**Subject: Driverless pallet truck that a person can also drive**

Hello,

We equip warehouses and want a driverless truck that moves pallets at floor level between dock, buffer and lines. When traffic is unusual, a driver must be able to stand on it and drive it by hand. We expect to build 150 a year.

The payload is 2,000 kg, centred 600 mm from where the pallet stops. Pallets are 1,200 x 1,000 mm and are entered from the 1,000 mm side. They have two through openings, each 280 mm wide and 100 mm high, either side of a 145 mm middle block. The pallet must travel at least 80 mm off the floor. Pallet and load stand up to 1.8 m high.

It works indoors on dry concrete, at 2 m/s empty and 1.5 m/s laden, with one 8% ramp that it climbs laden. It runs for 6 hours on a 24 V battery, then charges by itself. Our docks press two brushes against the truck's right side, one above the other, 45 mm apart about a middle height of 317 mm. Each brush is 40 mm long and 10 mm high and they carry 100 A.

When it drives itself it may be 2.25 m long, 900 mm wide and 2.3 m high, and must turn within a radius of 2.0 m. It may be longer with a driver aboard. Our goods lift allows 700 kg for the empty truck with battery.

A driver weighs up to 120 kg and may pull or push the handle with 500 N. Side protection must take 900 N outward and 500 N down. ISO 3691-1 and ISO 3691-4 apply. The truck must find its way without wires or markers in the floor.

Our works and regular suppliers cover casting, turning, milling, grinding, gear cutting, sheet metal, tube work, welding, forging, coating, plastics moulding and forming, printing, rubber and electronics.

Regards

# The design

## What the pallet fixes

The forks are 170 mm wide on 430 mm centres, which leaves about 50 mm each side in the openings. Lowered, their top is 90 mm high, 10 mm under the pallet's boards. A lift of 110 mm then carries the pallet 100 mm off the floor.

With the forks down, the load wheels stand 980 mm from the pallet stop and 1,484 mm from the drive axle. Of the 19.6 kN payload they carry 19.6 x 1,104 / 1,484 = 14.6 kN, or 7.3 kN a fork. The drive end takes the other 5.0 kN. Fully raised, the wheels stand 30 mm nearer the drive axle and take 7.5 kN a fork.

## Choices that shape the truck

| Question | Chosen | Alternative and why it loses |
|---|---|---|
| What carries the load | Wheels in the fork tips | Forks without them: 2,000 kg at 620 mm needs the 630 kg truck's centre of mass 1.97 m behind the front wheels |
| What lifts | One upright cylinder and a linkage | A cylinder in each fork: 32 kN at 180 bar needs a 48 mm bore, and only 49 mm lies below the fork's top plate |
| How it turns | One driven wheel, steered ±90° | Two fixed driven wheels: the load wheels would have to swivel inside the forks |
| Driver's place | Folding platform | Fixed: 2.39 m long, over the 2.25 m limit |
| Navigation sensor | On a gantry, about 2 m up | On the deck at 0.9 m, the load hides everything behind |

## From one cylinder to two wheel arms

Battery box and forks are one load frame, which rises against the chassis. Two upper links keep it upright. A rocker turns 30° as it rises and pushes a rod 27 mm along each fork. The rod swings the wheel arm down.

- **Cylinder:** payload and about 200 kg of frame weigh 21.6 kN. A 55 mm bore at 125 bar gives just over 29.5 kN, and the rest covers friction. At 6 l/min it rises 42 mm/s.
- **Rod:** 7.3 kN x 151 mm / 34 mm = 32 kN with the forks down, the worst position. A plain 30 mm square bar 948 mm long buckles at about 150 kN.
- **Fork:** the rod's reaction acts 42 mm below the section's centroid. With the pallet's share the moment is 1.9 kN m on 15,000 mm³. Adding 32 kN on 2,000 mm² gives about 145 MPa, so the forks are S355.
- **Wheel arm bush:** 16.6 kN on 20 x 22 mm is 38 MPa, so it is greased bronze. A welded boss provides the length; the 12 mm plate alone would put 69 MPa on it.
- **Rocker bearings:** 33 kN on 60 x 40 mm is 14 MPa, which a dry composite bush takes.

## One wheel drives, steers and brakes

A 230 mm polyurethane wheel hangs under a slewing bearing, and the motor stands upright above it.

| Axis | Needed | Available |
|---|---|---|
| Traction, laden on 8% | (2.06 + 0.52 kN) x 0.115 m = 297 N m | 116 rated, 330 peak |
| Parking brake on 8% | 237 N m | 16 x 22.05 = 353 N m |
| Steering at standstill | 0.7 x 11.8 kN (wheel's rating) x 75/4 mm = 155 N m | 46 x 5 x 0.96 = 220 N m |
| Lift | 21.6 kN plus friction | 29.5 kN |

The 20 mm carrier plate has milled seats for bearing and motor. After welding, the bearing's seat is cut in one set-up with the motors' bores. That keeps the steering gears at their 132 mm centres. Two sprung castors steady the drive end. Their gussets bear under the carrier, so the side bolts only locate them.

## A driver who is only sometimes there

A damped 800 N gas spring folds the platform. The side arms swing down 85° and are locked out by a 20 mm bolt. On an arm, 900 N level with the platform's middle gives 369 N m at the end of its shaft. The reamed 32 x 4 tube has 2,020 mm³ there, so 183 MPa, and it is S355. The 25 mm C45 shaft sees 242 MPa. A 500 N push at the pad's end puts 5.7 kN on the bolt.

Swinging the tiller turns an angle sensor and nothing else. The tiller stands between the gantry posts, so it swings just ±22° and the wheel follows progressively. A 500 N push on the loop puts 500 x 352 / 27 = 6.5 kN on the upright stop, a bar welded between the tiller's ears.

## Seeing, stopping and charging

The lidar looks over the load, two cameras look for the pallet, and a ranger sits in each fork tip. A flap at the fork root reports the pallet. A low safety scanner, a hooded camera and a rubber edge guard the drive end. Stop buttons and edge go to a safety controller that drops the main contactor and both drives' torque. Above it on the bulkhead sits a safety-rated slope sensor.

The charging strips are 125 x 21 mm, which leaves the dock's brushes about 40 mm along and 5 mm in height either way. A contactor keeps them dead away from the dock.

## Leads and hose

The 50 mm² battery leads hang from a clamp under the head plate and slacken as the forks rise. The hydraulic hose makes one bend of R105; its type allows R100. The mast lead and the buttons' cables climb inside the posts.

## Materials and processes at 150 a year

| Pieces | Material | Process and what it asks |
|---|---|---|
| Chassis, posts, brackets | S235, mostly 4 to 20 mm | Laser, brake, weld; each post is one plate with its chassis side |
| Forks, fork face, wheel arms, cranks | S355 | Laser, weld; bores finished after |
| Top box, screen case, flap | DC01, 2 mm | Laser, brake; open corners |
| Linkage pins | 42CrMo4 | Turned; most have a circlip groove |
| Ring gear and pinion | C45 | Turned, hobbed |
| Front cover, deck, platform shell | ABS | Vacuum formed; draft and rounded ridges |
| Tiller head, base covers, arm cowl | ASA | Printed; no tool for 150 sets |
| Charging block, strips | POM, brass | Milled; cut |
| Heat plates | Aluminium 5052 | Laser |

Bought: drive gearbox and motor, steering gear motor, power pack, cylinder, castors, wheels, battery, sensors and controllers.

## Assembly and service

1. Weld chassis and load frame, then machine the seats.
2. Fit drive unit, electrics, steering motor and castors.
3. Fit rocker, wheel arms and rods in the load frame, then pin it to the chassis.
4. Add cylinder, traction motor, power pack, deck and tiller.
5. Fit gantry units, battery, covers, arms and platform.

The battery lifts out upward under a lid held by four screws. The wheel arm pivots are greased from the forks' sides.

## Check against the brief

| Target | Verdict |
|---|---|
| 2,000 kg at 600 mm | The pieces worked out above carry it; overload test to do |
| Pallet 80 mm off the floor | Met: 100 mm |
| Pallet openings | Met: 10 mm in height, about 50 mm each side |
| Finds its way with a 1.8 m load | Raised load 1.9 m, sensor about 2.0 m; to be tested |
| 2.25 m x 900 mm x 2.3 m | Met as drawn: 2,035 x 818 x 2,050 mm, platform and arms folded; width to be checked again with the scanners that must be added |
| Turning radius 2.0 m | Met: 1.80 m, arms folded |
| 700 kg | 630 kg by estimate; to be weighed |
| 2 and 1.5 m/s, 8% ramp | 1.5 m/s is the motor's rated 2,750 rpm; 2 m/s empty needs 3,660 rpm, above its rated speed and to be tested; the ramp takes 297 of the 330 N m peak, or 310 with a driver aboard, so the motor's heating and the tyre's grip there are to be tested; downhill the truck keeps to 0.5 m/s, but a safety-rated device that warns of the ramp must still be added |
| 6 hours | 3.6 kWh allows 600 W on average; to be tested |
| Dock charging | Met for position; 100 A to be tested |
| 120 kg driver, handle, side protection | Side arms 183 MPa, their shaft 242 MPa; proof tests to do |
| ISO 3691-1 and -4 | To be tested; missed for -4, as no safety-rated sensor looks along the forks. Before release, safety scanners must be added that look along the forks under the raised pallet, as its 1,000 mm block the view past its sides from a 900 mm truck; their place, and what the load wheels hide from them, have to be worked out |

The model doesn't yet include the safety scanners that look along the forks, nor the safety-rated device that warns of the ramp.

Weak spots:

- **Braking downhill:** laden on 8% the brake leaves (3.07 - 2.06 kN) / 2,630 kg = 0.38 m/s², so 1.5 m/s needs about 2.9 m, or 3.4 m with a driver aboard. The navigation computer therefore has the ramp on its map and slows the truck to 0.5 m/s before the way down, driver or not, and the slope sensor lets the safety controller hold it there. With a driver aboard that speed needs 0.5² / (2 x 0.33) = 0.38 m, or 1.0 m if the truck first rolls free for 0.3 s, so the scanners' fields must reach further than 1.0 m there. If the slowing fails, the sensor sees the slope only once the truck is on it, and the stop still takes up to 3.4 m, or 5.0 m if the truck first rolls free for 0.3 s. That stays open: before release a safety-rated device must be added that tells the safety controller of the ramp early enough to slow the truck ahead of it. Holding the laden truck back takes (2.06 - 0.52 kN) x 0.115 m = 177 N m from a motor rated at 116, so its heating is to be tested downhill too.
- **Floor clearance:** with the forks lowered, the wheel arms clear the floor by 11 mm, so the forks must be raised over sills and the ramp's crest.
- **Hand steering:** ±22° of tiller covers the wheel's full lock, so it needs practice. A jerk at speed could throw the driver off or tip a high load. With the forks raised, the centre of a 1.8 m load is 1.0 m up and 215 x 1,104 / 1,454 = 163 mm from the line it tips over, so it tips at 1.6 m/s² sideways, and a little sooner with the truck's own mass. The drive wheel is therefore held to 0.5 m/s² sideways: 2 m/s up to 10° of wheel angle, 1.5 m/s up to 18° and 0.85 m/s at full lock. It turns at no more than 10°/s, 18°/s and 55°/s at these speeds, so the sideways pull takes at least 1 s to build up, and it waits for the truck to slow before it turns further. The safety controller watches both limits through its two encoders; they are to be tested.
- **Rocker screws:** the more heavily loaded M12 of each pair carries about 18 kN in tension. They need class 12.9 and controlled tightening.

design.py (build123d, millimetres) builds the pieces and their assembly, and ends with product, the parts list, where each made piece names the folder of its shop programs. Its other words: bodies: what moves as one, the first standing still; joins: how the copies of a body hold; joints: a tree, each at 0 in the pose drawn; flexible: thin and springy; stops: copies that meet at the end of a range; loops: pins that close a linkage; couples: gears, screws, belts and cables; followers: pushed along until they touch; rolls: how it runs on the floor; springs: their two ends; cables: drawn only; order: each copy with the way it comes from, and how far; show: about six seconds of the product at work; along: threaded on before the wire is fixed; carries: the load of its use; yearly: how many are made in a year; spec: the ratings, loads, sizes and flows of such a product; drives: what moves each axis; tools: tool points with their payload; unit: two parts of one bought reducer or screw. Part 1 of 7:

FILE: design.py
"""Autonomous stand-on pallet truck, 2000 kg. x runs from the battery box to the fork tips, y to the left side, z up."""

import functools
import math

from build123d import *


SIDES = (1, -1)  # left, right
X, Y, Z = Vector(1, 0, 0), Vector(0, 1, 0), Vector(0, 0, 1)
UP = (Align.CENTER, Align.CENTER, Align.MIN)

# Chassis
HALF, SIDE_T = 365, 10
INSIDE = HALF - SIDE_T
SILL, SKIRT_TOP, SKIRT_T = 66, 280, 6
NOSE_X, NOSE_R, NOSE_ANGLE, CORNER_R = -632, 2100, 8.3, 60
SIDE_REAR, SHOULDER = -288, 867
SEAM, RAKE = (-428, 781), 12  # where cover, deck and side plate meet; slope of the side plate's front edge
BULKHEAD_X, BULKHEAD_T, BULKHEAD_FLAT = -274, 8, 316  # its front face
CARRIER_Z, CARRIER_T = 319, 20
CARRIER_TOP = CARRIER_Z + CARRIER_T
CARRIER_JIG = (-460, 120, 400)  # middle and spans of the holes that hold it for welding and milling
SHELF_Z, SHELF_T = 836, 10  # head plate under the deck
SHELF_TOP = SHELF_Z + SHELF_T
BUMPER_H, BUMPER_T, BUMPER_X, BUMPER_Z, BUMPER_R = 30, 10, -748, 81, 100  # a flat bar, by its middle line
BUMPER_Y = HALF + BUMPER_T / 2
EDGE_DEPTH, EDGE_CABLE_X = 20, -305  # the rubber safety edge on it
BUMPER_PATH = [(SIDE_REAR - 7, BUMPER_Y, 0), (BUMPER_X, BUMPER_Y, 0, BUMPER_R), (BUMPER_X, -BUMPER_Y, 0, BUMPER_R), (SIDE_REAR - 7, -BUMPER_Y, 0)]
VENT_FROM, VENT_TO, VENT_PITCH, VENT_W = (-322, 466), (-414, 434), 30, 10
HOOK_HOLE = (-309, 824)
SIDE_BOLT_X, SIDE_BOLT_SPAN, SIDE_BOLT_Z = -409, 176, 261
COVER_T, COVER_DRAFT, RIDGE_R = 4, 1.5, 7
COVER_ROWS = [(250, -633), (480, -604), (640, -564), (920, -492)]  # height, x of the front's middle
SCOOP_ANGLE, SCOOP = 33, [(548, 922), (617, 548, 70), (690, 470)]  # corner facets: distance along their normal, height
DECK_SCOOP = [(536, 922), (597, 692)]  # they lean further on the deck, for draft
COVER_SIDE_SCREW, COVER_TOP_SCREW = (21, -283), (150, -18)  # ahead of the rear edge and down from the top; across and down
TAB_T, SLEEVE_HOLE = 6, 8.2  # a steel sleeve takes each screw's load off the plastic
POCKET_DEPTH = 76  # floor of the top screws' pockets, ahead of the rear edge
DECK_TOP, DECK_EDGE, DECK_T, TRAY_Z = 902, 874, 4, 850
DECK_KNOB, DECK_KEY, DECK_SCREWS = (-424, -266), (-468, -212), [(-450, 215), (-450, -165)]

# Gantry
POST_FRONT, POST_REAR, POST_TOP = -412, -292, 1890
LINER_FRONT, LINER_REAR, LINER_Y, LINER_T = -402, -300, 312, 4
ROOF_T, ROOF_REAR, BEAM_Z = 6, -225, 1790
HAND_HOLE_Z, POST_TAB_X, POST_TAB_L, POST_HOLES = 1390, -382, 20, (1530, 1730)
ROOF_Z = POST_TOP - ROOF_T
TOP_BOX_W, TOP_BOX_H, TOP_BOX_D, TOP_BOX_Z, SHEET = 696, 238, 140, 1761, 2
TOP_BOX_SCREWS = [(y, z) for y in (-290, 0, 290) for z in (1830, 1860)]
LID_SCREW_X, LID_SCREW_Y, LID_PLAY = -161, 260, 0.8  # the play is for each side: two folds and two coats; soft washers fill it at the screws
LID_X, LOCK_Z = POST_REAR + TOP_BOX_D + 6, 1687
LOCK_D, LOCK_FLAT, LOCK_L, LOCK_HEAD, LOCK_HEADH, LOCK_PLUG, LOCK_AF, LOCK_NUT, LOCK_DOOR = 19, 16, 20, 23, 2.5, 13, 22, 3, SHEET  # the lid's cam lock, as sold
LOCK_CAM, LOCK_CAMW, LOCK_CAMT, LOCK_OFFSET, LOCK_SCREW, LOCK_KEYW, LOCK_KEYL = 45, 16, 2, 0, 8, 7.5, 16
LOCK_GRIP = LOCK_L + 0.2
ANTENNA_AT = (-198, -110)
MAST_CABLE_Z = 1715
LIDAR_AT, LIDAR_TILT, LIDAR_D, LIDAR_H, LIDAR_PCD = (-372, 0, 1966), 11, 98, 76, 50
HOOD_ROOT, HOOD_SLOPE, HOOD_L, HOOD_W = (-418, 0, 1880), 42, 194, 158
MOUNT_H, MOUNT_Z = 76, 1913
HOOD_SCREWS = [(x, y) for x in (70, 150) for y in (-35, 35)]
SCREEN_AT, SCREEN_W, SCREEN_H, SCREEN_D, PANEL_H = (-358, 1383), 252, 230, 57, 164
SCREEN_PLAY, SCREEN_SCREWS, SCREEN_SCREW_Z = 1, [(s, y) for s in (-1, 1) for y in (-45, 49)], 36  # all round the panel; soft washers fill it at the screws
PANEL_HALF, PANEL_TOP = SCREEN_W / 2 - SHEET - SCREEN_PLAY, SCREEN_H / 2 - SHEET - SCREEN_PLAY
VESA = 75
BUTTON_X, STOP_Z, RESET_Z, KEY_Z = -363, 1209, 1159, 1111
LAMP_AT, LAMP_SCREWS = (-348, 1667), 66
SPEAKER_AT, SPEAKER_W = (-363, 729), 80
CHARGE_AT, CHARGE_SIZE, CHARGE_SCREWS = (-388, 317), (172, 90, 30), (-37, 62)
CHARGE_RAMP, CHARGE_CHAMFER = (30, 12), 3
STRIP_X, STRIP_L, STRIP_W, STRIP_T, STRIP_PITCH = 12, 125, 21, 6, 45
STRIP_HOLE, STRIP_FLANGE, LUG_T, LUG_OFFSET = 10.2, 2, 3, 16  # each strip's screw is its terminal
DOCK_AT = (-372, 186)
CAMERA_AT = (-220, 185)
SCANNER_X, SCANNER_LEAD_Z = -650, 78
SCANNER_CONDUIT = (60, 160)  # from and to, across the truck: it keeps the scanner's lead on the skirt, away from the tyre

# Load frame
BOX_HALF, BOX_FRONT, WALL, BOX_FLOOR, BOX_TOP, LID_T = 358, -262, 8, 215, 868, 3
BOX_IN, END_T = BOX_HALF - WALL, 10  # the end walls carry the ram and the rocker
GLANDS = [(y, 690) for y in (106, 140, 174)]
FORK_Y, FORK_W, FORK_TOP, FORK_H, FORK_TIP = 215, 170, 90, 55, 1262  # 600 over the forks, for 1200 x 1000 pallets
FORK_SHEET, MEMBER_T, HEEL = 6, 10, 20
TIP_SLOT, TIP_SCREWS, TIP_SCREW_Z, TIP_SENSOR_X = (1123, 43, 63), (1135, 1227), 32, 1185
BATTERY_SIZE, BATTERY_X = (216, 420, 430), -134
FLAP_HINGE, FLAP_KNEE, FLAP_FOOT, FLAP_HALF, FLAP_HINGE_Y, FLAP_SWITCH_Z = (7, 788), (68, 190), 97, 293, 200, 200
FLAP_SLOPE = math.degrees(math.atan2(FLAP_KNEE[0] - FLAP_HINGE[0], FLAP_HINGE[1] - FLAP_KNEE[1]))
FLAP_SWING = FLAP_SLOPE - math.degrees(math.asin((HEEL - FLAP_HINGE[0]) / math.dist(FLAP_HINGE, FLAP_KNEE)))  # pressed, its lower leg lies flat on the heels
FLAP_BOLT_Y, FLAP_BOLT_DOWN, FLAP_SPRING_D, FLAP_WIRE = 100, 110, 20, 1.4  # two springs push the flap out, and their bolts stop it
FLAP_LEAN = math.tan(math.radians(FLAP_SLOPE))
FLAP_GAP = FLAP_HINGE[0] / math.cos(math.radians(FLAP_SLOPE)) + FLAP_BOLT_DOWN * FLAP_LEAN  # from flap to wall, along a bolt
FLAP_SPRING = FLAP_GAP - FLAP_SPRING_D / 2 * FLAP_LEAN
FLAP_SWITCH_SCREWS, FLAP_SWITCH_CABLE = [(0, -11), (0, -33)], FLAP_SWITCH_Z - 22
LEVER_X, LEVER_L, LEVER_LEAN, ROLLER_D = 9, 50, 55, 14  # the switch trips with 31 of the flap's 55 left
HEEL_H, UPPER_HEEL_Y = 35, 70  # a second pair backs the flap's knee, either side of the switch

# Lift linkage: (x, z) of each pin, forks lowered
LIFT = 110
CHASSIS_PIN, ROCKER_AXIS, ROD_PIN = (-277, 178), (-75, 112), (-110, 67)
LINK_FRONT, LINK_Y, LUG_REACH = (-302, 746), 270, 90
LINK_REAR = (LINK_FRONT[0] + ROCKER_AXIS[0] - CHASSIS_PIN[0], LINK_FRONT[1] + ROCKER_AXIS[1] - CHASSIS_PIN[1])
ARM_PIVOT, ARM_PIN = (849, 31), (838, 65)
SIGHT_HOLES = (-65, 55), (829, 61)  # show the rod's two ends
LOAD_WHEEL_D, LOAD_WHEEL_W, TANDEM = 85, 70, 90
BOGIE = (HEEL + 980, LOAD_WHEEL_D / 2)
RAM_X, RAM_FOOT, RAM_HEAD = -325, 370, 640
PIN_D, BUSH_D, EYE_W, CHEEK_T = 20, 23, 20, 12
CHEEK_Y = EYE_W / 2 + 1 + CHEEK_T / 2  # middle of each cheek of a clevis
CRANK_Y = CHEEK_Y + 0.5  # the rod's eye is wider
CLEVIS = 2 * CRANK_Y + CHEEK_T
ROCKER_BAR, ROCKER_D, BLOCK_W, BLOCK_SCREWS = 60.3, 60, 40, (106, 142)
JOURNAL_D, JOURNAL_L, JOURNAL_LEAD = ROCKER_D - 0.04, BLOCK_W + 3, (0.3, 2)  # 60 f7
BLOCK_Y = FORK_Y + CLEVIS / 2 + 7 + BLOCK_W / 2
BOGIE_T, BOGIE_Y, ARM_Y, BOGIE_PIN_D = 8, 45, 56, 16
AXLE_D, AXLE_PIN_D, AXLE_PIN_L, BEARING_W = 20, 3, 40, 14  # for 6204 bearings
ARM_BOSS_D, ARM_BOSS_L, NIPPLE_D, NIPPLE_L, GREASE_WAY = 32, 10, 6, 6, 3
GREASE_Y = ARM_Y + ARM_BOSS_L / 2  # middle of the bush
GREASE_BORE, GREASE_DEPTH, NIPPLE_THREAD = NIPPLE_D - 1, FORK_W / 2 - GREASE_Y + 3, NIPPLE_L + 3
BOGIE_GRIP = ARM_Y + CHEEK_T / 2 - BOGIE_Y + BOGIE_T / 2
BOGIE_TURN, BOGIE_PLAY, BOGIE_STOP_R = 45, 15, 20
ROD_W, ROD_START, ROD_END_L = 30, 88, 120

# Drive and steering
DRIVE_X, WHEEL_D, WHEEL_W, WHEEL_PCD = BOGIE[0] - 1484, 230, 75, 76
AXLE_Z = WHEEL_D / 2
COUNTER_Y, HELICAL_RATIO, BEVEL_RATIO = 64, 3.5, 6.3
MODULE, RING_TEETH, PINION_TEETH, RING_W, BACKLASH = 2, 110, 22, 22, 0.12
RING_BORE, RING_PILOT = 70, 89.96
STEER_Y = -MODULE * (RING_TEETH + PINION_TEETH) / 2
SLEW_H, SLEW_PCD_IN, SLEW_PCD_OUT = 25, 112, 187
SLEW_SEAT, MOTOR_SEAT = (210, 3), (202, 1)  # diameter and depth of the seats in the carrier
SLEW_Z = CARRIER_Z + SLEW_SEAT[1] - SLEW_H
RING_Z = SLEW_Z - RING_W
MOTOR_D, MOTOR_H, MOTOR_PCD, BRAKE_PCD, BRAKE_H = 150, 215, 172, 112, 48
MOTOR_Z = CARRIER_TOP - MOTOR_SEAT[1]
MOTOR_TOP = MOTOR_Z + MOTOR_H
INPUT_TOP = MOTOR_Z - 26  # 2 short of the motor shaft's shoulder
STEER_PCD, HOME_Y, READER_R = 80, 121, 37
CASTOR_X, CASTOR_Y, CASTOR_D, CASTOR_W, CASTOR_TRAIL, CASTOR_H, CASTOR_HOLES = -439, 255, 130, 55, 28, 175, (80, 60)
BRACKET_T, BRACKET_REACH, GUSSET_X, GUSSET_T = 10, INSIDE - CASTOR_Y + 46, 40, 8
PACK_AT, PACK_SCREWS, PACK_EARS = (-400, 290, 505), 51, [(47, -47), (-47, 47)]
PUMP_PORT, RAM_PORT, PORT_D, PORT_PITCH, PORT_L = (-78, -25, 0), (0, 52, 52), 16.66, 1.337, 12  # G3/8, each in its unit's frame
ELBOW_H, ELBOW_L, UNION_D, UNION_L, HOSE_END_L = 24, 22, 14, 8.5, 52  # ISO 8434-1 8L, M14 x 1.5
HOSE_D, HOSE_BEND, HOSE_CORNER_Z = 13.4, 105, 490  # EN 853 1SN DN6 bends to 100
PANEL_T, PLATE_T = 8, 5
PANEL_SCREWS = [(y, z) for y in (-283, -63) for z in (372, 678)]
CONTROLLER_AT, STEER_DRIVE_AT, FUSE_AT, CONTACTORS_AT = (-145, 590), (-115, 430), (-200, 430), [(-258, 595), (-258, 440)]
BRANCH_FUSE_AT, PUMP_FUSE_AT, SAFETY_AT = (-112, 725), (-135, 768), (130, 540)
SLOPE_AT, SLOPE_SIZE = (172, 607), (50, 40, 25)
WALL_UNITS = [(SAFETY_AT, (136, 0)), (BRANCH_FUSE_AT, (116, 0)), (PUMP_FUSE_AT, (76, 0)), (SLOPE_AT, (64, 0))]  # place, and span of the screws
SAFETY_SIZE, SAFETY_ROW = (120, 80, 45), 26
BOARD_AT, BOARD_SIZE, BOARD_HOLES = (140, 420), (160, 100), (148, 88)
SOCKET_PITCH, SOCKET_ROW = 20, 31
LEAD_D, PLUG_Y, PLUG_SIZE, PLUG_PITCH, POLE_Y = 13, -32, (70, 184, 33), 35, -165  # the 50 mm2 battery leads, their plug and the battery's poles
CLAMP_AT, CLAMP_PITCH, CLAMP_H, CLIP_AT, CLIP_OFFSET = (-405, -115), 29, 27, (-430, 186), 12  # hold the load frame's cables under the head plate
HUB_AT, FLOOR_HOLE, CARRIER_HOLE = (-80, 315), (-175, 315), (-550, 205)
COMPUTER_AT, SWITCH_AT, CONVERTER_AT, RADIO_AT = (0, 1722), (-215, 1760), (215, 1760), (-110, 1835)
DISTRIBUTOR_AT, DISTRIBUTOR_SIZE, DISTRIBUTOR_ROW = (150, 1846), (130, 44, 30), 13
UNITS = [(COMPUTER_AT, (206, 100)), (SWITCH_AT, (0, 110)), (CONVERTER_AT, (0, 110)), (RADIO_AT, (110, 0)), (DISTRIBUTOR_AT, (144, 0))]  # place, and span of the screws
CAMERA_WAY, LIDAR_WAY = (40, 1845), ROOF_REAR - 22
SWITCH_GAP, LIFT_SWITCH_X, LIFT_TAB_Y = 2.5, -295, 50  # the switches screw in or out to their gaps
LIFT_SWITCHES = [(-1, 790), (1, 604)]  # side and height: one sees the lift bracket with the forks up, one with them down

# Platform: (x, z) from its pivot, folded up
PIVOT = (-657, 237)
HINGE_Y, HINGE_T = 152.5, 15
KNUCKLE_Y = HINGE_Y - HINGE_T - 1
KNUCKLE_EDGE = ((-33, 19), (-62, 68))  # lands on the stop pins
TREAD_X, TREAD_T, MAT_T, SHELL_X, SHELL_T = -25, 6, 6, -65.2, 3.2  # the shell is formed from 4 mm sheet
STEP_FROM, STEP_TO, STEP_HALF = 100, 469, 240
SWITCH_MAT_T, MAT_GLAND, STAY_WAY = 2.5, (70, 190), (-598, 237)  # (y, z) in the skirt and (x, z) in its stay, where the platform's leads pass
UP_STOP, UP_STOP_D = (13, 35), 14
KNUCKLE_BACK = UP_STOP[0] - UP_STOP_D / 2
STRUT_FOOT, STRUT_HEAD, STRUT_GRIP = (-27, -50), (-44, 225), 21  # 800 N fold the platform from any angle, and keep it folded in a stop of 5.7 m/s2
STEP_SWITCH_Y, STEP_SWITCH_R, STEP_SWITCH_L, FLAG_L, FLAG_W = 112, 20, 45, 25, 15  # one switch sees the platform folded, one sees it down

# Side arms
ARM_AXIS, ARM_D, ARM_SPREAD, ARM_Z, ARM_FOLD = (-545, 825), 32, 288, 928, 85
ARM_WALL = 4  # 900 N outward on the pad give 180 MPa at the shaft's end
ARM_BEND = 60  # S355 tube cracks in a tighter bend
PAD_FROM, PAD_L, PAD_W, PAD_SCREWS = -710, 350, 54, (128, 290)
PAD_SOCKET, PAD_BORE = PAD_L - 32, ARM_D - 0.8
ARM_LUG_Y, ARM_ROOT, ARM_SOCKET, ARM_CROSS_PIN, CROSS_PIN_D = 56, 64, 58, 84, 8
CAM_R, CAM_LOBE, CAM_STOP_R, CAM_STOP_D = 34, (-110, 25), 31, 20
BALL_D, DETENT_DEPTH, DETENT_W, DETENT_SPRING = 20, 4.5, 30, 46  # 680 N on the ball hold 30 N m, against 8.4 N m from the arms' weight
BALL_X = CAM_R - DETENT_DEPTH + BALL_D / 2
DETENT_END = BALL_X + 8 + DETENT_SPRING + 14
ARM_SWITCH_R, ARM_SWITCH_ANGLE = 27, -55  # the cam's lobe covers it while the arms are out
BOLT_AT, BOLT_D, BOLT_NECK, BOLT_STROKE, BOLT_END = (0, -45), 20, 7, 9, 99  # it locks the arms out; 500 N down on a pad put 6 kN on it
SECTOR_R, SECTOR_T, SECTOR_ARC, SECTOR_PLAY = 41, 8, (7, 80), 1.5  # the last two in degrees before the bolt
BOLT_GUIDE, GUIDE_FLANGE, BOLT_SPRING_D, BOLT_WIRE = 20, 1.5, 28, 1.6
BOLT_SPRING, BOLT_SEAT = BOLT_GUIDE + BOLT_STROKE, CHEEK_T / 2 - ARM_LUG_Y  # the spring stands on the right lug
COWL_HALF, COWL_EDGE_R = 106, 8

# Tiller
TILLER_X, TILLER_PIVOT, STEM_LEAN, TILLER_DOWN = -325, (-346, 967), 5, 75
STEM_W, STEM_D, STEM_L, STEM_FOOT, STEM_SLOT, STEM_SLOT_R = 60, 50, 183, 22, 130, 12
SPINDLE_Z, SPINDLE_T, SWIVEL_STOP_R, SWIVEL_PIN_D, HOUSING_RING = 904, 12, 38, 12, 35
TILLER_SWING = 22  # each way; at any pitch it leaves 48 between the loop and a post
TILLER_SCREW_ANGLES = (30, 115, 245, 330)
EAR_Y, EAR_T = 36, 10
UPRIGHT_STOP_AT, UPRIGHT_STOP_W = 27, 12  # up the stem from its pivot
SPRING_FOOT, SPRING_UP = (-378, 935), 150
HEAD_TILT, LOOP_D = 22.5, 25
HEAD_ROWS = [(-4, 44, 32, 14, 52), (22, 72, 46, 38, 58), (48, 76, 48, 52, 60), (135, 70, 44, 33, 56), (160, 48, 40, 28, 52), (222, 45, 37, 24, 44)]  # up, half width, half of the flat, front, back
LOOP = [(28, 36, 0), (45, 206, 0, 38), (151, 198, 12, 38), (176, 52, -34, 50)]  # up, across, to the front, bend radius
LOOP_PATH = LOOP + [(p[0], -p[1], *p[2:]) for p in reversed(LOOP)]
HEAD_SCREWS = [(u, y) for u in (58, 150) for y in (-30, 30)]
STEM_BACK, CAP_T, GRIP_T, GRIP_HALF = -14, 6, 4, 41  # the stem's middle lies behind the grip plate
RIB_Y, RIB_T, RIB_ROOT = 19.5, 5, 36  # 500 N on the loop give 22 MPa at the ribs' root
THROTTLE_AT, THROTTLE_SCREWS = (203, -15), [(192, -8), (192, 8)]
BELLY_U, BELLY_SPRING, BELLY_HINGE, BELLY_SWING, BELLY_STOP_U = 213, (12, 26), (197, 26), 7, 192
BELLY_HALF, BELLY_PIN, BELLY_LUG_T = 46, 4, 4
MODULE_U, MODULE_L, MODULE_SCREWS, HORN_U = 92, 60, 68, 148
PADDLE_U, PADDLE_SIZE = 94, (72, 22, 17)  # a ribbed rocker on each side lifts and lowers the forks
BRAKE_CAM_R, BRAKE_CAM_ARC, BRAKE_CAM_Y, BRAKE_CAM_T = 37, (17.5, 67.5), 19, 5  # angles ahead of the stem's foot

LEAD_IN = 0.6
PITCH = {3: 0.5, 4: 0.7, 5: 0.8, 6: 1, 8: 1.25, 10: 1.5, 12: 1.75, 20: 2.5}
CLEAR = {3: 3.4, 4: 4.5, 5: 5.5, 6: 6.6, 8: 9, 10: 11, 12: 13.5}


# ---------------------------------------------------------------- drawing aids

def polar(r, angle, centre=(0, 0)):
    return (centre[0] + r * math.cos(math.radians(angle)), centre[1] + r * math.sin(math.radians(angle)))


def ring_of(diameter, count, start=0, centre=(0, 0)):
    return [polar(diameter / 2, start + 360 * k / count, centre) for k in range(count)]


def grid(a, b, centre=(0, 0)):
    """The corners of an a x b rectangle; two points if a or b is 0."""
    return sorted({(centre[0] + i * a / 2, centre[1] + j * b / 2) for i in (-1, 1) for j in (-1, 1)})


def mirrored(half):
    """An outline that is symmetric about its second axis, from the corners of one half."""
    return half + [(-p[0], *p[1:]) for p in reversed(half) if p[0]]


def rounded_edges(points, radii, closed):
    """Lines through the points, with an arc of the given radius at each corner."""
    stops = []
    for k, (p, r) in enumerate(zip(points, radii)):
        if not r:
            stops.append((p, None, p))
            continue
        a, b = (points[k - 1] - p).normalized(), (points[(k + 1) % len(points)] - p).normalized()
        half = math.acos(a.dot(b)) / 2
        stops.append((p + a * (r / math.tan(half)), p + (a + b).normalized() * (r / math.sin(half) - r), p + b * (r / math.tan(half))))
    edges = []
    for k, (start, middle, end) in enumerate(stops):
        if middle is not None:
            edges.append(Edge.make_three_point_arc(start, middle, end))
        onward = stops[(k + 1) % len(stops)][0]
        if (closed or k + 1 < len(stops)) and (onward - end).length > 1e-6:
            edges.append(Edge.make_line(end, onward))
    return edges


def shape(corners):
    """A face from corners (u, v) or (u, v, radius)."""
    if sum(a[0] * b[1] - b[0] * a[1] for a, b in zip(corners, [*corners[1:], corners[0]])) < 0:
        corners = corners[::-1]
    return Face(Wire(rounded_edges([Vector(*p[:2]) for p in corners], [p[2] if len(p) > 2 else 0 for p in corners], True)))


def inset(corners, by, closed=True):
    """The corners moved to the left of their direction of travel, radii following."""
    points, moved = [Vector(*p[:2]) for p in corners], []
    for k, p in enumerate(points):
        a, b = (p - points[k - 1]).normalized(), (points[(k + 1) % len(points)] - p).normalized()
        if not closed:
            a, b = (b, b) if k == 0 else (a, a) if k == len(points) - 1 else (a, b)
        q = p + Z.cross(a + b) * (by / (1 + a.dot(b)))
        radius = corners[k][2] - math.copysign(1, a.cross(b).Z) * by if len(corners[k]) > 2 else 0
        moved.append((q.X, q.Y, radius) if radius > 0 else (q.X, q.Y))
    return moved


def strip(corners, thickness):
    """The section of a bent sheet: the corners give one face, the metal lies to their left."""
    return shape(list(corners) + inset(corners, thickness, False)[::-1])


def lever(*eyes):
    """The outline that wraps round eyes (u, v, radius), given counter-clockwise."""
    normals = []
    for a, b in zip(eyes, [*eyes[1:], eyes[0]]):
        normals.append(math.degrees(math.atan2(b[1] - a[1], b[0] - a[0]) - math.acos((a[2] - b[2]) / math.dist(a[:2], b[:2]))))
    edges = []
    for k, (eye, after) in enumerate(zip(eyes, [*eyes[1:], eyes[0]])):
        turn = (normals[k] - normals[k - 1]) % 360
        edges.append(Edge.make_three_point_arc(*(polar(eye[2], normals[k] - turn * f, eye) for f in (1, 0.5, 0))))
        edges.append(Edge.make_line(polar(eye[2], normals[k], eye), polar(after[2], normals[k], after)))
    return Face(Wire(edges))


def holes(diameter, places):
    with Locations(*places):
        Circle(diameter / 2, mode=Mode.SUBTRACT)


def window(u0, u1, v0, v1, radius=0):
    add(shape([(u0, v0, radius), (u1, v0, radius), (u1, v1, radius), (u0, v1, radius)]), mode=Mode.SUBTRACT)


def slot(a, b, width):
    add(lever((*a, width / 2), (*b, width / 2)), mode=Mode.SUBTRACT)


def facing(at, way, x=None):
    """A place whose z axis points along way."""
    return Location(Plane(origin=at, z_dir=way, x_dir=x))


def revolved(profile, at=(0, 0, 0), way=Z):
    """A solid of revolution from corners (radius, height) or (radius, height, corner radius)."""
    return Solid.revolve(Plane.XZ * shape(profile), 360, Axis.Z).moved(facing(at, way))


def rod(diameter, at, way, length, mode=Mode.ADD):
    add(Solid.make_cylinder(diameter / 2, length, Plane(origin=at, z_dir=way)), mode=mode)


def block(x0, x1, y0, y1, z0, z1, radius=0, mode=Mode.ADD):
    """A block whose upright edges may be rounded."""
    add(Solid.extrude(Pos(0, 0, z0) * shape([(x0, y0, radius), (x1, y0, radius), (x1, y1, radius), (x0, y1, radius)]), Z * (z1 - z0)), mode=mode)


def drill(diameter, at, way, depth):
    rod(diameter, at, way, depth, Mode.SUBTRACT)


def tap(size, at, way, depth):
    """A blind thread, with the drilled hole running on past it."""
    core, end = round(size - PITCH[size], 1) / 2, depth + 3 * PITCH[size]
    add(revolved([(0, 0), (size / 2, 0), (size / 2, depth), (core, depth), (core, end), (0, end + 0.6 * core)], at, way), mode=Mode.SUBTRACT)


def lead_in(builder, *diameters):
    """Chamfers both mouths of the bores of these sizes."""
    chamfer([edge for edge in builder.edges().filter_by(GeomType.CIRCLE) if edge.is_closed and round(2 * edge.radius, 2) in diameters], LEAD_IN)


def countersink(size, at, way, depth):
    """Clearance hole and seat for an ISO 10642 head."""
    rim, hole = 1.12 * size, CLEAR[size] / 2
    add(revolved([(0, 0), (rim, 0), (hole, rim - hole), (hole, depth), (0, depth)], at, way), mode=Mode.SUBTRACT)


def tube_along(points, diameter, wall):
    """A bent tube through points (x, y, z) or (x, y, z, bend radius)."""
    path = Wire(rounded_edges([Vector(*p[:3]) for p in points], [p[3] if len(p) > 3 else 0 for p in points], False))
    start = Plane(origin=points[0][:3], z_dir=Vector(*points[1][:3]) - Vector(*points[0][:3]))
    return Solid.sweep(Face(Wire.make_circle(diameter / 2, start), [Wire.make_circle(diameter / 2 - wall, start)]), path)


def folded_pan(length, width, thickness, flanges):
    """A sheet on z = 0 with flanges folded up: their heights at +x, +y, -x and -y, 0 for none. The corners stay 0.3 open."""
    bend = 2 * thickness
    with BuildPart() as pan:
        reach = [size / 2 - (bend if high else 0) for size, high in zip((length, width) * 2, flanges)]
        block(-reach[2], reach[0], -reach[3], reach[1], 0, thickness)
        for k, high in enumerate(flanges):
            if high:
                edge, turn = (length, width)[k % 2] / 2, Rot(0, 0, 90 * k)
                before, after = (reach[(k + n) % 4] - (thickness if flanges[(k + n) % 4] else 0) for n in (-1, 1))
                section = strip([(edge - bend - 1, 0), (edge, 0, bend), (edge, high)], thickness)
                add(turn * Solid.extrude(Plane.XZ.offset(before) * section, Y * (before + after)))
                before, after = (reach[(k + n) % 4] + (thickness - 0.3 if flanges[(k + n) % 4] else 0) for n in (-1, 1))
                add(turn * Solid.make_box(thickness, before + after, high - bend - thickness, Plane((edge - thickness, -before, bend + thickness))))
    return pan.part


def gear_outline(teeth, backlash):
    """Involute teeth of 20 degrees, one of them on the x axis."""
    pitch = MODULE * teeth / 2
    base, root, tip = pitch * math.cos(math.radians(20)), pitch - 1.25 * MODULE, pitch + MODULE
    involute = lambda r: math.degrees(math.tan(a := math.acos(min(base / r, 1))) - a)
    half = lambda r: 90 / teeth - math.degrees(backlash / 2 / pitch) + involute(pitch) - involute(r)
    low, edges = max(base, root), []
    for k in range(teeth):
        at = lambda r, side, n=k: polar(r, 360 * n / teeth + side * half(r))
        for side in (-1, 1):
            edges.append(Edge.make_three_point_arc(at(low, side), at(pitch, side), at(tip, side)))
            if low > root:
                edges.append(Edge.make_line(at(root, side), at(low, side)))
        edges += [Edge.make_line(at(tip, -1), at(tip, 1)), Edge.make_line(at(root, 1), at(root, -1, k + 1))]
    return Face(Wire(edges))


def side_edge(z):
    """x of the side plate's sloping front edge."""
    return SEAM[0] - (SEAM[1] - z) * math.tan(math.radians(RAKE))


def nose_plan(front, rear, draft=0):
    """Plan of the rounded front, counter-clockwise from the left side: a wide arc between two corner radii."""
    slope, lean = math.tan(math.radians(NOSE_ANGLE)), math.tan(math.radians(draft))
    apex = front - NOSE_R * (1 / math.cos(math.radians(NOSE_ANGLE)) - 1)
    y = HALF - lean * (rear[0] - apex - HALF * slope)
    half = [(rear[1], HALF + lean * (rear[1] - rear[0])), (apex + y * slope, y, CORNER_R)]
    return half + [(apex, 0, NOSE_R)] + [(p[0], -p[1], *p[2:]) for p in reversed(half)]


def at_xz(point, y=0):
    return (point[0], y, point[1])


def swung(pivot, angle, along, ahead):
    """(x, z) of a point on something that leans toward -x by angle about pivot."""
    return polar(ahead, 180 + angle, polar(along, 90 + angle, pivot))


# The interface board's two rows of sockets
SOCKETS = {name: ((k - (len(row) - 1) / 2) * SOCKET_PITCH, side * SOCKET_ROW) for side, row in (
    (1, ("post key", "mast", "speaker", "load frame", "safety", "deck key")),
    (-1, ("tiller", "tiller encoder", "dock", "controller", "forks up", "forks down", "supply"))) for k, name in enumerate(row)}

# Frames of slanted pieces
RAKED = Pos(*at_xz(SEAM)) * Rot(0, RAKE, 0)  # cover and deck: z runs up the side plate's edge
LIDAR = Pos(*LIDAR_AT) * Rot(0, -LIDAR_TILT, 0)
HOOD = Pos(*HOOD_ROOT) * Pos(-2.05, 0, 0) * Rot(0, 0, 180) * Rot(0, HOOD_SLOPE, 0)  # x runs down the hood
STEM = Pos(*at_xz(TILLER_PIVOT)) * Rot(0, -STEM_LEAN, 0)
HEAD = STEM * Pos(0, 0, STEM_L) * Rot(0, STEM_LEAN - HEAD_TILT, 0) * Pos(STEM_BACK, 0, 0) * Rot(0, -90, 0)  # x runs up the head, z to its front
FLAP = Pos(*at_xz(FLAP_HINGE)) * Rot(0, -FLAP_SLOPE, 0)
STEP = Pos(*at_xz(PIVOT))
DRIVE = Pos(DRIVE_X, 0, 0)
TILLER = Pos(TILLER_X, 0, 0)
ARMS = Pos(*at_xz(ARM_AXIS))


# ---------------------------------------------------------------- chassis and gantry

def side_plate(side):
    """Chassis side and gantry post in one plate."""
    knee = SEAM[1] + (POST_FRONT - SEAM[0]) / math.tan(math.radians(RAKE))
    with BuildPart() as plate:
        with BuildSketch(Plane.XZ):
            add(shape([(SIDE_REAR, SILL), (SIDE_REAR, SHOULDER), (POST_REAR, SHOULDER + 4), (POST_REAR, POST_TOP), (POST_FRONT, POST_TOP),
                       (POST_FRONT, knee, 60), (side_edge(SKIRT_TOP), SKIRT_TOP), (side_edge(SKIRT_TOP), SILL)]))
            for k in range(3):
                slot((VENT_FROM[0], VENT_FROM[1] - k * VENT_PITCH), (VENT_TO[0], VENT_TO[1] - k * VENT_PITCH), VENT_W)
            slot((SIDE_BOLT_X - 15, SIDE_BOLT_Z), (SIDE_BOLT_X + 15, SIDE_BOLT_Z), 18)
            for x, z in grid(SIDE_BOLT_SPAN, 0, (SIDE_BOLT_X, SIDE_BOLT_Z)):
                slot((x, z - 1.5), (x, z + 1.5), CLEAR[10])  # lets the castor bracket seat under the carrier
            holes(21, [HOOK_HOLE])
            holes(22, [(BUTTON_X, STOP_Z)])
            holes(14, [LAMP_AT])
            holes(3, grid(0, LAMP_SCREWS, LAMP_AT))
            holes(7, [(LAMP_AT[0], POST_TOP - 20)])
            if side > 0:
                holes(22, [(BUTTON_X, RESET_Z), (BUTTON_X, KEY_Z)])
                holes(5, grid(VESA, VESA, SCREEN_AT))
                holes(24, [SCREEN_AT])
                holes(14, [SPEAKER_AT])
                holes(3, grid(SPEAKER_W - 12, SPEAKER_W - 12, SPEAKER_AT))
                holes(CLEAR[8], grid(PACK_SCREWS, 0, PACK_AT[::2]))
                holes(7, grid(0, 40, (-304, 663)))
                holes(5, [(BUTTON_X, z) for z in POST_HOLES])
            else:
                strips = CHARGE_AT[0] + STRIP_X
                window(strips - 36, strips + 36, CHARGE_AT[1] - 39, CHARGE_AT[1] + 39, 8)
                holes(6, [(CHARGE_AT[0] + x, CHARGE_AT[1]) for x in CHARGE_SCREWS])
                holes(3, grid(48, 0, DOCK_AT))
                holes(10, [(DOCK_AT[0], DOCK_AT[1] - 15), (EDGE_CABLE_X, BUMPER_Z)])
        extrude(amount=SIDE_T / 2, both=True)
    return plate.part


def make_left_side_plate():
    return side_plate(1)


def make_right_side_plate():
    return side_plate(-1)


def make_bulkhead():
    """The chassis' back wall; its edges are folded forward to the side plates."""
    back, through = BULKHEAD_X + BULKHEAD_T, Plane.YZ.offset(BULKHEAD_X - 1)
    with BuildPart() as wall:
        with BuildSketch(Plane.XY.offset(SILL)):
            add(strip([(SIDE_REAR, -INSIDE), (back, -BULKHEAD_FLAT, 18), (back, BULKHEAD_FLAT, 18), (SIDE_REAR, INSIDE)], BULKHEAD_T))
        extrude(amount=SHOULDER - SILL)
        with BuildSketch(through) as cuts:
            add(shape([(-45, 380, 15), (45, 380, 15), (45, 815, 15), (-45, 815, 15)]))  # the lift bracket rises in it
            add(shape([(85, 635, 15), (195, 635, 15), (195, 820, 15), (85, 820, 15)]))  # battery and fork cables
            for s in SIDES:
                add(shape([(s * (FORK_Y - 28), SILL - 1), (s * (FORK_Y + 28), SILL - 1), (s * (FORK_Y + 28), 275, 10), (s * (FORK_Y - 28), 275, 10)]))
                with Locations((s * (FORK_Y - 22), CHASSIS_PIN[1])):
                    SlotOverall(150, 36)  # way in for the rocker's pin and circlip
                with Locations((s * LINK_Y, LINK_FRONT[1])):
                    RectangleRounded(EYE_W + 6, 80, 6)
            for size, places in ((6, PANEL_SCREWS), (5, [p for at, span in WALL_UNITS for p in grid(*span, at)]), (3, grid(*BOARD_HOLES, BOARD_AT))):
                with Locations(*places):
                    Circle(size / 2)
        extrude(cuts.sketch, amount=BULKHEAD_T + 2, mode=Mode.SUBTRACT)
        for s in SIDES:
            edge, fold = Vector(SIDE_REAR, s * INSIDE, CHASSIS_PIN[1]), Vector(back, s * BULKHEAD_FLAT, CHASSIS_PIN[1])
            drill(14, (edge + fold) / 2, (edge - fold).cross(Z) * -s, BULKHEAD_T)
    return wall.part


def on_skirt(y, z):
    """A place on the skirt's front, z outward."""
    way = Vector(-math.sqrt(NOSE_R ** 2 - y ** 2), y, 0)
    return facing(Vector(NOSE_X + NOSE_R, 0, z) + way, way, Z)


def skirt_blank():
    with BuildPart() as skirt:
        with BuildSketch(Plane.XY.offset(SILL)):
            add(strip(nose_plan(NOSE_X, (0, side_edge(SKIRT_TOP))), SKIRT_T))
        extrude(amount=SKIRT_TOP - SILL)
        block(NOSE_X - 5, NOSE_X + 20, -50, 50, SILL - 1, 140, mode=Mode.SUBTRACT)  # the low scanner stands in it
    return skirt.part


def make_skirt():
    with BuildPart() as skirt:
        add(skirt_blank())
        with Locations(*[on_skirt(y, z) for y, z in grid(0, 2 * STEP_SWITCH_R, (STEP_SWITCH_Y, PIVOT[1]))]):
            Hole(6, 2 * SKIRT_T)
        with Locations(on_skirt(*MAT_GLAND)):
            Hole(8, 2 * SKIRT_T)
    return skirt.part


def carrier_blank():
    strips = CHARGE_AT[0] + STRIP_X
    half = [(0, -612), (160, -606), (295, -582), (INSIDE, side_edge(CARRIER_TOP) + 6), (INSIDE, -298), (BULKHEAD_FLAT - 6, BULKHEAD_X)]
    with BuildPart() as carrier:
        with BuildSketch():
            add(shape([(x, y) for y, x in mirrored(half)]))
            window(strips - 40, strips + 40, -INSIDE - 20, -INSIDE + 56, 12)  # charging leads
            holes(100, [(DRIVE_X, 0)])
            holes(50, [(DRIVE_X, STEER_Y)])
            holes(CLEAR[8], ring_of(SLEW_PCD_OUT, 8, 22.5, (DRIVE_X, 0)))
            holes(8, ring_of(MOTOR_PCD, 4, 45, (DRIVE_X, 0)))
            holes(6, ring_of(STEER_PCD, 4, 45, (DRIVE_X, STEER_Y)))
            holes(12, [(DRIVE_X, HOME_Y)])
            holes(30, [CARRIER_HOLE])  # cable way
            holes(CLEAR[6], grid(*CARRIER_JIG[1:], (CARRIER_JIG[0], 0)))
        extrude(amount=CARRIER_T)
    return carrier.part


def make_carrier():
    """Carries the cylinder, both motors and the slewing bearing, whose seat is cut in one set-up with the motors' bores."""
    with BuildPart() as carrier:
        add(carrier_blank())
        drill(SLEW_SEAT[0], (DRIVE_X, 0, 0), Z, SLEW_SEAT[1])
        drill(MOTOR_SEAT[0], (DRIVE_X, 0, CARRIER_T), -Z, MOTOR_SEAT[1])
    return carrier.part


def make_skirt_stay():
    """Takes the platform's load from the skirt to the carrier."""
    front = NOSE_X + SKIRT_T + (HINGE_Y + 5) ** 2 / (2 * (NOSE_R - SKIRT_T)) + 0.05
    with BuildPart() as stay:
        with BuildSketch(Plane.XZ):
            add(shape([(front, 160), (front + 22, 160), (-545, CARRIER_Z), (-600, CARRIER_Z), (front, SKIRT_TOP - 6)]))
            holes(20, [STAY_WAY])
        extrude(amount=5, both=True)
    return stay.part


def make_head_plate():
    """Ties the posts together under the deck; carries the tiller, the arms and the upper links."""
    half = [(0, -496), (180, -494), (272, -478), (338, -410), (INSIDE, -406), (INSIDE, -298), (BULKHEAD_FLAT - 6, BULKHEAD_X)]
    with BuildPart() as plate:
        with BuildSketch():
            add(shape([(x, y) for y, x in mirrored(half)]))
            holes(61, [(TILLER_X, 0)])
            window(-520, ARM_AXIS[0] + DETENT_END + 22, -DETENT_W / 2, DETENT_W / 2)  # the detent block is welded into it
            holes(6, [polar(40, a, (TILLER_X, 0)) for a in TILLER_SCREW_ANGLES])
            holes(3, grid(0, 16, (TILLER_X - 46, 0)))
            holes(22, [DECK_KNOB, DECK_KEY])
            holes(6, DECK_SCREWS)
            holes(8, [CLAMP_AT])
            holes(5, [CLIP_AT])
            for s in SIDES:
                slot((-375, s * 332), (-340, s * 332), 24)  # cables go up the posts
        extrude(amount=SHELF_T)
    return plate.part


def make_bumper():
    """Carries the safety edge."""
    with BuildPart() as bumper:
        with BuildSketch():
            add(strip(inset([(x, y, *r) for x, y, _, *r in BUMPER_PATH], -BUMPER_T / 2, False), BUMPER_T))
        extrude(amount=BUMPER_H / 2, both=True)
        drill(10, (EDGE_CABLE_X, -HALF, 0), -Y, BUMPER_T)
    return bumper.part


def make_scanner_shelf():
    with BuildPart() as shelf:
        with BuildSketch():
            add(shape([(NOSE_X + 14, -70, 5), (NOSE_X + 14, 70, 5), (BUMPER_X, 45, 5), (BUMPER_X, -45, 5)]))
            holes(CLEAR[4], grid(44, 44, (SCANNER_X, 0)))
        extrude(amount=-6)
    return shelf.part


def threaded_tab(length, size=6):
    """A flat tab with a thread at its origin."""
    with BuildPart() as tab:
        with BuildSketch():
            add(shape([(-12, -12, 5), (-12, 12, 5), (length, 12), (length, -12)]))
            holes(size, [(0, 0)])
        extrude(amount=-TAB_T)
    return tab.part


def make_side_tab():
    return threaded_tab(COVER_SIDE_SCREW[0] - 0.2)


def make_top_tab():
    centre = (RAKED * Pos(COVER_T - POCKET_DEPTH + TAB_T, 0, COVER_TOP_SCREW[1])).position
    front = (RAKED * Pos(COVER_T - POCKET_DEPTH, 0, COVER_TOP_SCREW[1])).position
    return threaded_tab(round((SHELF_Z - max(centre.Z, front.Z)) / math.cos(math.radians(RAKE)) - 0.05, 1))


def make_switch_tab():
    return threaded_tab(BULKHEAD_X - LIFT_SWITCH_X, 12)


def make_post_tab():
    """Stands behind the upper hand hole; a guard or a holder can be screwed to it."""
    return threaded_tab(POST_TAB_L)


def liner(side):
    """The channel that closes a post and hides its cables."""
    bend = 8 + LINER_T
    with BuildPart() as channel:
        with BuildSketch(Plane.XY.offset(SHELF_TOP)):
            add(strip([(LINER_FRONT, INSIDE), (LINER_FRONT, LINER_Y, bend), (LINER_REAR, LINER_Y, bend), (LINER_REAR, INSIDE)], LINER_T))
        extrude(amount=ROOF_Z - SHELF_TOP)
        for z, high, x0, x1 in ((HAND_HOLE_Z, 46, LINER_FRONT - 1, -362), (955, 30, -330, LINER_REAR + 1)):  # hand holes across a corner
            block(x0, x1, LINER_Y - 1, LINER_Y + bend + 8, z - high / 2, z + high / 2, mode=Mode.SUBTRACT)
            drill(high, (x1 if z > 1000 else x0, LINER_Y - 1, z), Y, LINER_T + 2)
        block(LINER_REAR - 8, LINER_REAR + 1, INSIDE - 30, INSIDE + 1, MAST_CABLE_Z - 30, MAST_CABLE_Z + 30, mode=Mode.SUBTRACT)
        if side < 0:
            mirror(about=Plane.XZ, mode=Mode.REPLACE)
    return channel.part


def make_left_liner():
    return liner(1)


def make_right_liner():
    return liner(-1)


def make_crossbeam():
    thick = POST_REAR - LINER_REAR
    with BuildPart() as beam:
        with BuildSketch(Plane.XZ):
            add(strip([(-356, BEAM_Z), (POST_REAR, BEAM_Z, 18), (POST_REAR, ROOF_Z)], thick))
        extrude(amount=LINER_Y, both=True)
        for y, z in TOP_BOX_SCREWS:
            drill(6, (LINER_REAR, y, z), X, thick)
        drill(18, (LINER_REAR, *CAMERA_WAY), X, thick)
    return beam.part


def make_roof():
    with BuildPart() as roof:
        with BuildSketch():
            add(shape([(POST_FRONT, -INSIDE), (ROOF_REAR, -INSIDE, 12), (ROOF_REAR, INSIDE, 12), (POST_FRONT, INSIDE)]))
            holes(76, [(LIDAR_AT[0] + 20, 0)])  # reaches the lidar's screws
            holes(20, [(LIDAR_WAY, 0)])
        extrude(amount=ROOF_T)
    return roof.part


def make_lidar_wedge():
    """A folded pedestal that tips the lidar forward. Its top is z = 0."""
    length, width, thick, middle = 112, 130, 3, 22
    rear = (LIDAR * Pos(middle + length / 2, 0, 0)).position.Z
    with BuildPart() as wedge:
        add(Pos(middle, 0, 0) * Rot(180, 0, 0) * folded_pan(length, width, thick, (round((rear - POST_TOP) / math.cos(math.radians(LIDAR_TILT))) - 1, 120, 0, 120)))
        add(LIDAR.inverse() * Solid.make_box(400, 400, 200, Plane((-550, -200, POST_TOP - 200))), mode=Mode.SUBTRACT)
        for x, y in ring_of(LIDAR_PCD, 3):
            drill(CLEAR[4], (x, y, 0), -Z, thick)
    return wedge.part


def make_hood_mount():
    """Closes the front of the pedestal; the hood hangs from its lower edge. z runs to the rear."""
    with BuildPart() as mount:
        add(folded_pan(MOUNT_H, HOOD_W, 3, (0, 26, 0, 26)))
        for s in SIDES:
            block(-MOUNT_H, POST_TOP - MOUNT_Z, s * HOOD_W / 2 - 6, s * HOOD_W / 2 + 6, -1, 30, mode=Mode.SUBTRACT)
    return mount.part


def make_hood():
    with BuildPart() as hood:
        add(Pos(HOOD_L / 2, 0, 0) * Rot(180, 0, 0) * folded_pan(HOOD_L, HOOD_W, 3, (0, 26, 0, 26)))
        with BuildSketch(Plane.XZ):
            add(shape([(8, -7), (24, -27), (8, -27)]))
        extrude(amount=HOOD_W, both=True, mode=Mode.SUBTRACT)
        for s in SIDES:
            block(-1, 8, s * HOOD_W / 2 - 6, s * HOOD_W / 2 + 6, -30, 1, mode=Mode.SUBTRACT)
        for x, y in HOOD_SCREWS:
            drill(CLEAR[4], (x, y, 0), -Z, 3)
    return hood.part


def make_top_box():
    """Holds the navigation electronics. x runs across the truck, y up, z to the rear."""
    high = TOP_BOX_H / 2
    with BuildPart() as box:
        add(folded_pan(TOP_BOX_W, TOP_BOX_H, SHEET, (TOP_BOX_D,) * 4))
        for size, places in ((CLEAR[6], TOP_BOX_SCREWS), (18, [CAMERA_WAY])):
            for y, z in places:
                drill(size, (y, z - TOP_BOX_Z, 0), Z, SHEET)
        for s in SIDES:
            block(s * 332 - 8, s * 332 + 8, MAST_CABLE_Z - TOP_BOX_Z - 30, MAST_CABLE_Z - TOP_BOX_Z + 30, 0, SHEET, 6, Mode.SUBTRACT)
            for up in SIDES:
                drill(5.4, (s * LID_SCREW_Y, up * high, LID_SCREW_X - POST_REAR), Y * -up, SHEET)
            for x, y in grid(60, 60, CAMERA_AT):
                drill(CLEAR[4], (s * y, -high, x - POST_REAR), Y, SHEET)
            drill(14, (s * CAMERA_AT[1], -high, CAMERA_AT[0] - POST_REAR), Y, SHEET)
        drill(20, (0, high, LIDAR_WAY - POST_REAR), -Y, SHEET)
        drill(12.5, (ANTENNA_AT[1], high, ANTENNA_AT[0] - POST_REAR), -Y, SHEET)
        block(-18, 18, -high, SHEET - high, LID_X - POST_REAR - LOCK_GRIP - 2.5, LID_X - POST_REAR - LOCK_GRIP + 0.5, mode=Mode.SUBTRACT)  # takes the lock's cam
    return box.part


def make_equipment_plate():
    """Carries the top box's units and takes their heat. x runs across the truck, y up."""
    with BuildPart() as plate:
        with BuildSketch():
            add(shape(mirrored([(305, 1662, 6), (305, 1872, 6)])))
            holes(CLEAR[6], TOP_BOX_SCREWS)
            holes(18, [CAMERA_WAY])
            holes(4, [p for at, span in UNITS for p in grid(*span, at)])
        extrude(amount=PLATE_T)
    return plate.part


def make_top_box_lid():
    wide, high = TOP_BOX_W + 2 * (SHEET + LID_PLAY), TOP_BOX_H + 2 * (SHEET + LID_PLAY)
    with BuildPart() as lid:
        add(folded_pan(wide, high, SHEET, (26,) * 4))
        for y, up in grid(2 * LID_SCREW_Y, 2):
            drill(CLEAR[4], (y, up * high / 2, LID_X - LID_SCREW_X), Y * -up, SHEET)
        with BuildSketch():
            with Locations((0, LOCK_Z - TOP_BOX_Z)):
                Circle(LOCK_D / 2 + 0.1)  # cam lock, 19 with flats of 16
                Rectangle(2 * LOCK_D, LOCK_FLAT + 0.2, mode=Mode.INTERSECT)
        extrude(amount=SHEET, mode=Mode.SUBTRACT)
    return lid.part


def make_screen_case():
    """x runs to the front of the truck, y up, z outward."""
    with BuildPart() as case:
        add(folded_pan(SCREEN_W, SCREEN_H, SHEET, (SCREEN_D,) * 4))
        for x, y in grid(VESA, VESA):  # 75 square screen mount
            drill(CLEAR[5], (x, y, 0), Z, SHEET)
        drill(24, (0, 0, 0), Z, SHEET)
        for s, y in SCREEN_SCREWS:
            drill(5, (s * SCREEN_W / 2, y, SCREEN_SCREW_Z), X * -s, SHEET)
    return case.part

def make_screen_apron():
    with BuildPart() as apron:
        block(SHEET - SCREEN_W / 2, SCREEN_W / 2 - SHEET, SHEET - SCREEN_H / 2, PANEL_TOP - PANEL_H - SCREEN_PLAY, SCREEN_D - SHEET, SCREEN_D)
    return apron.part
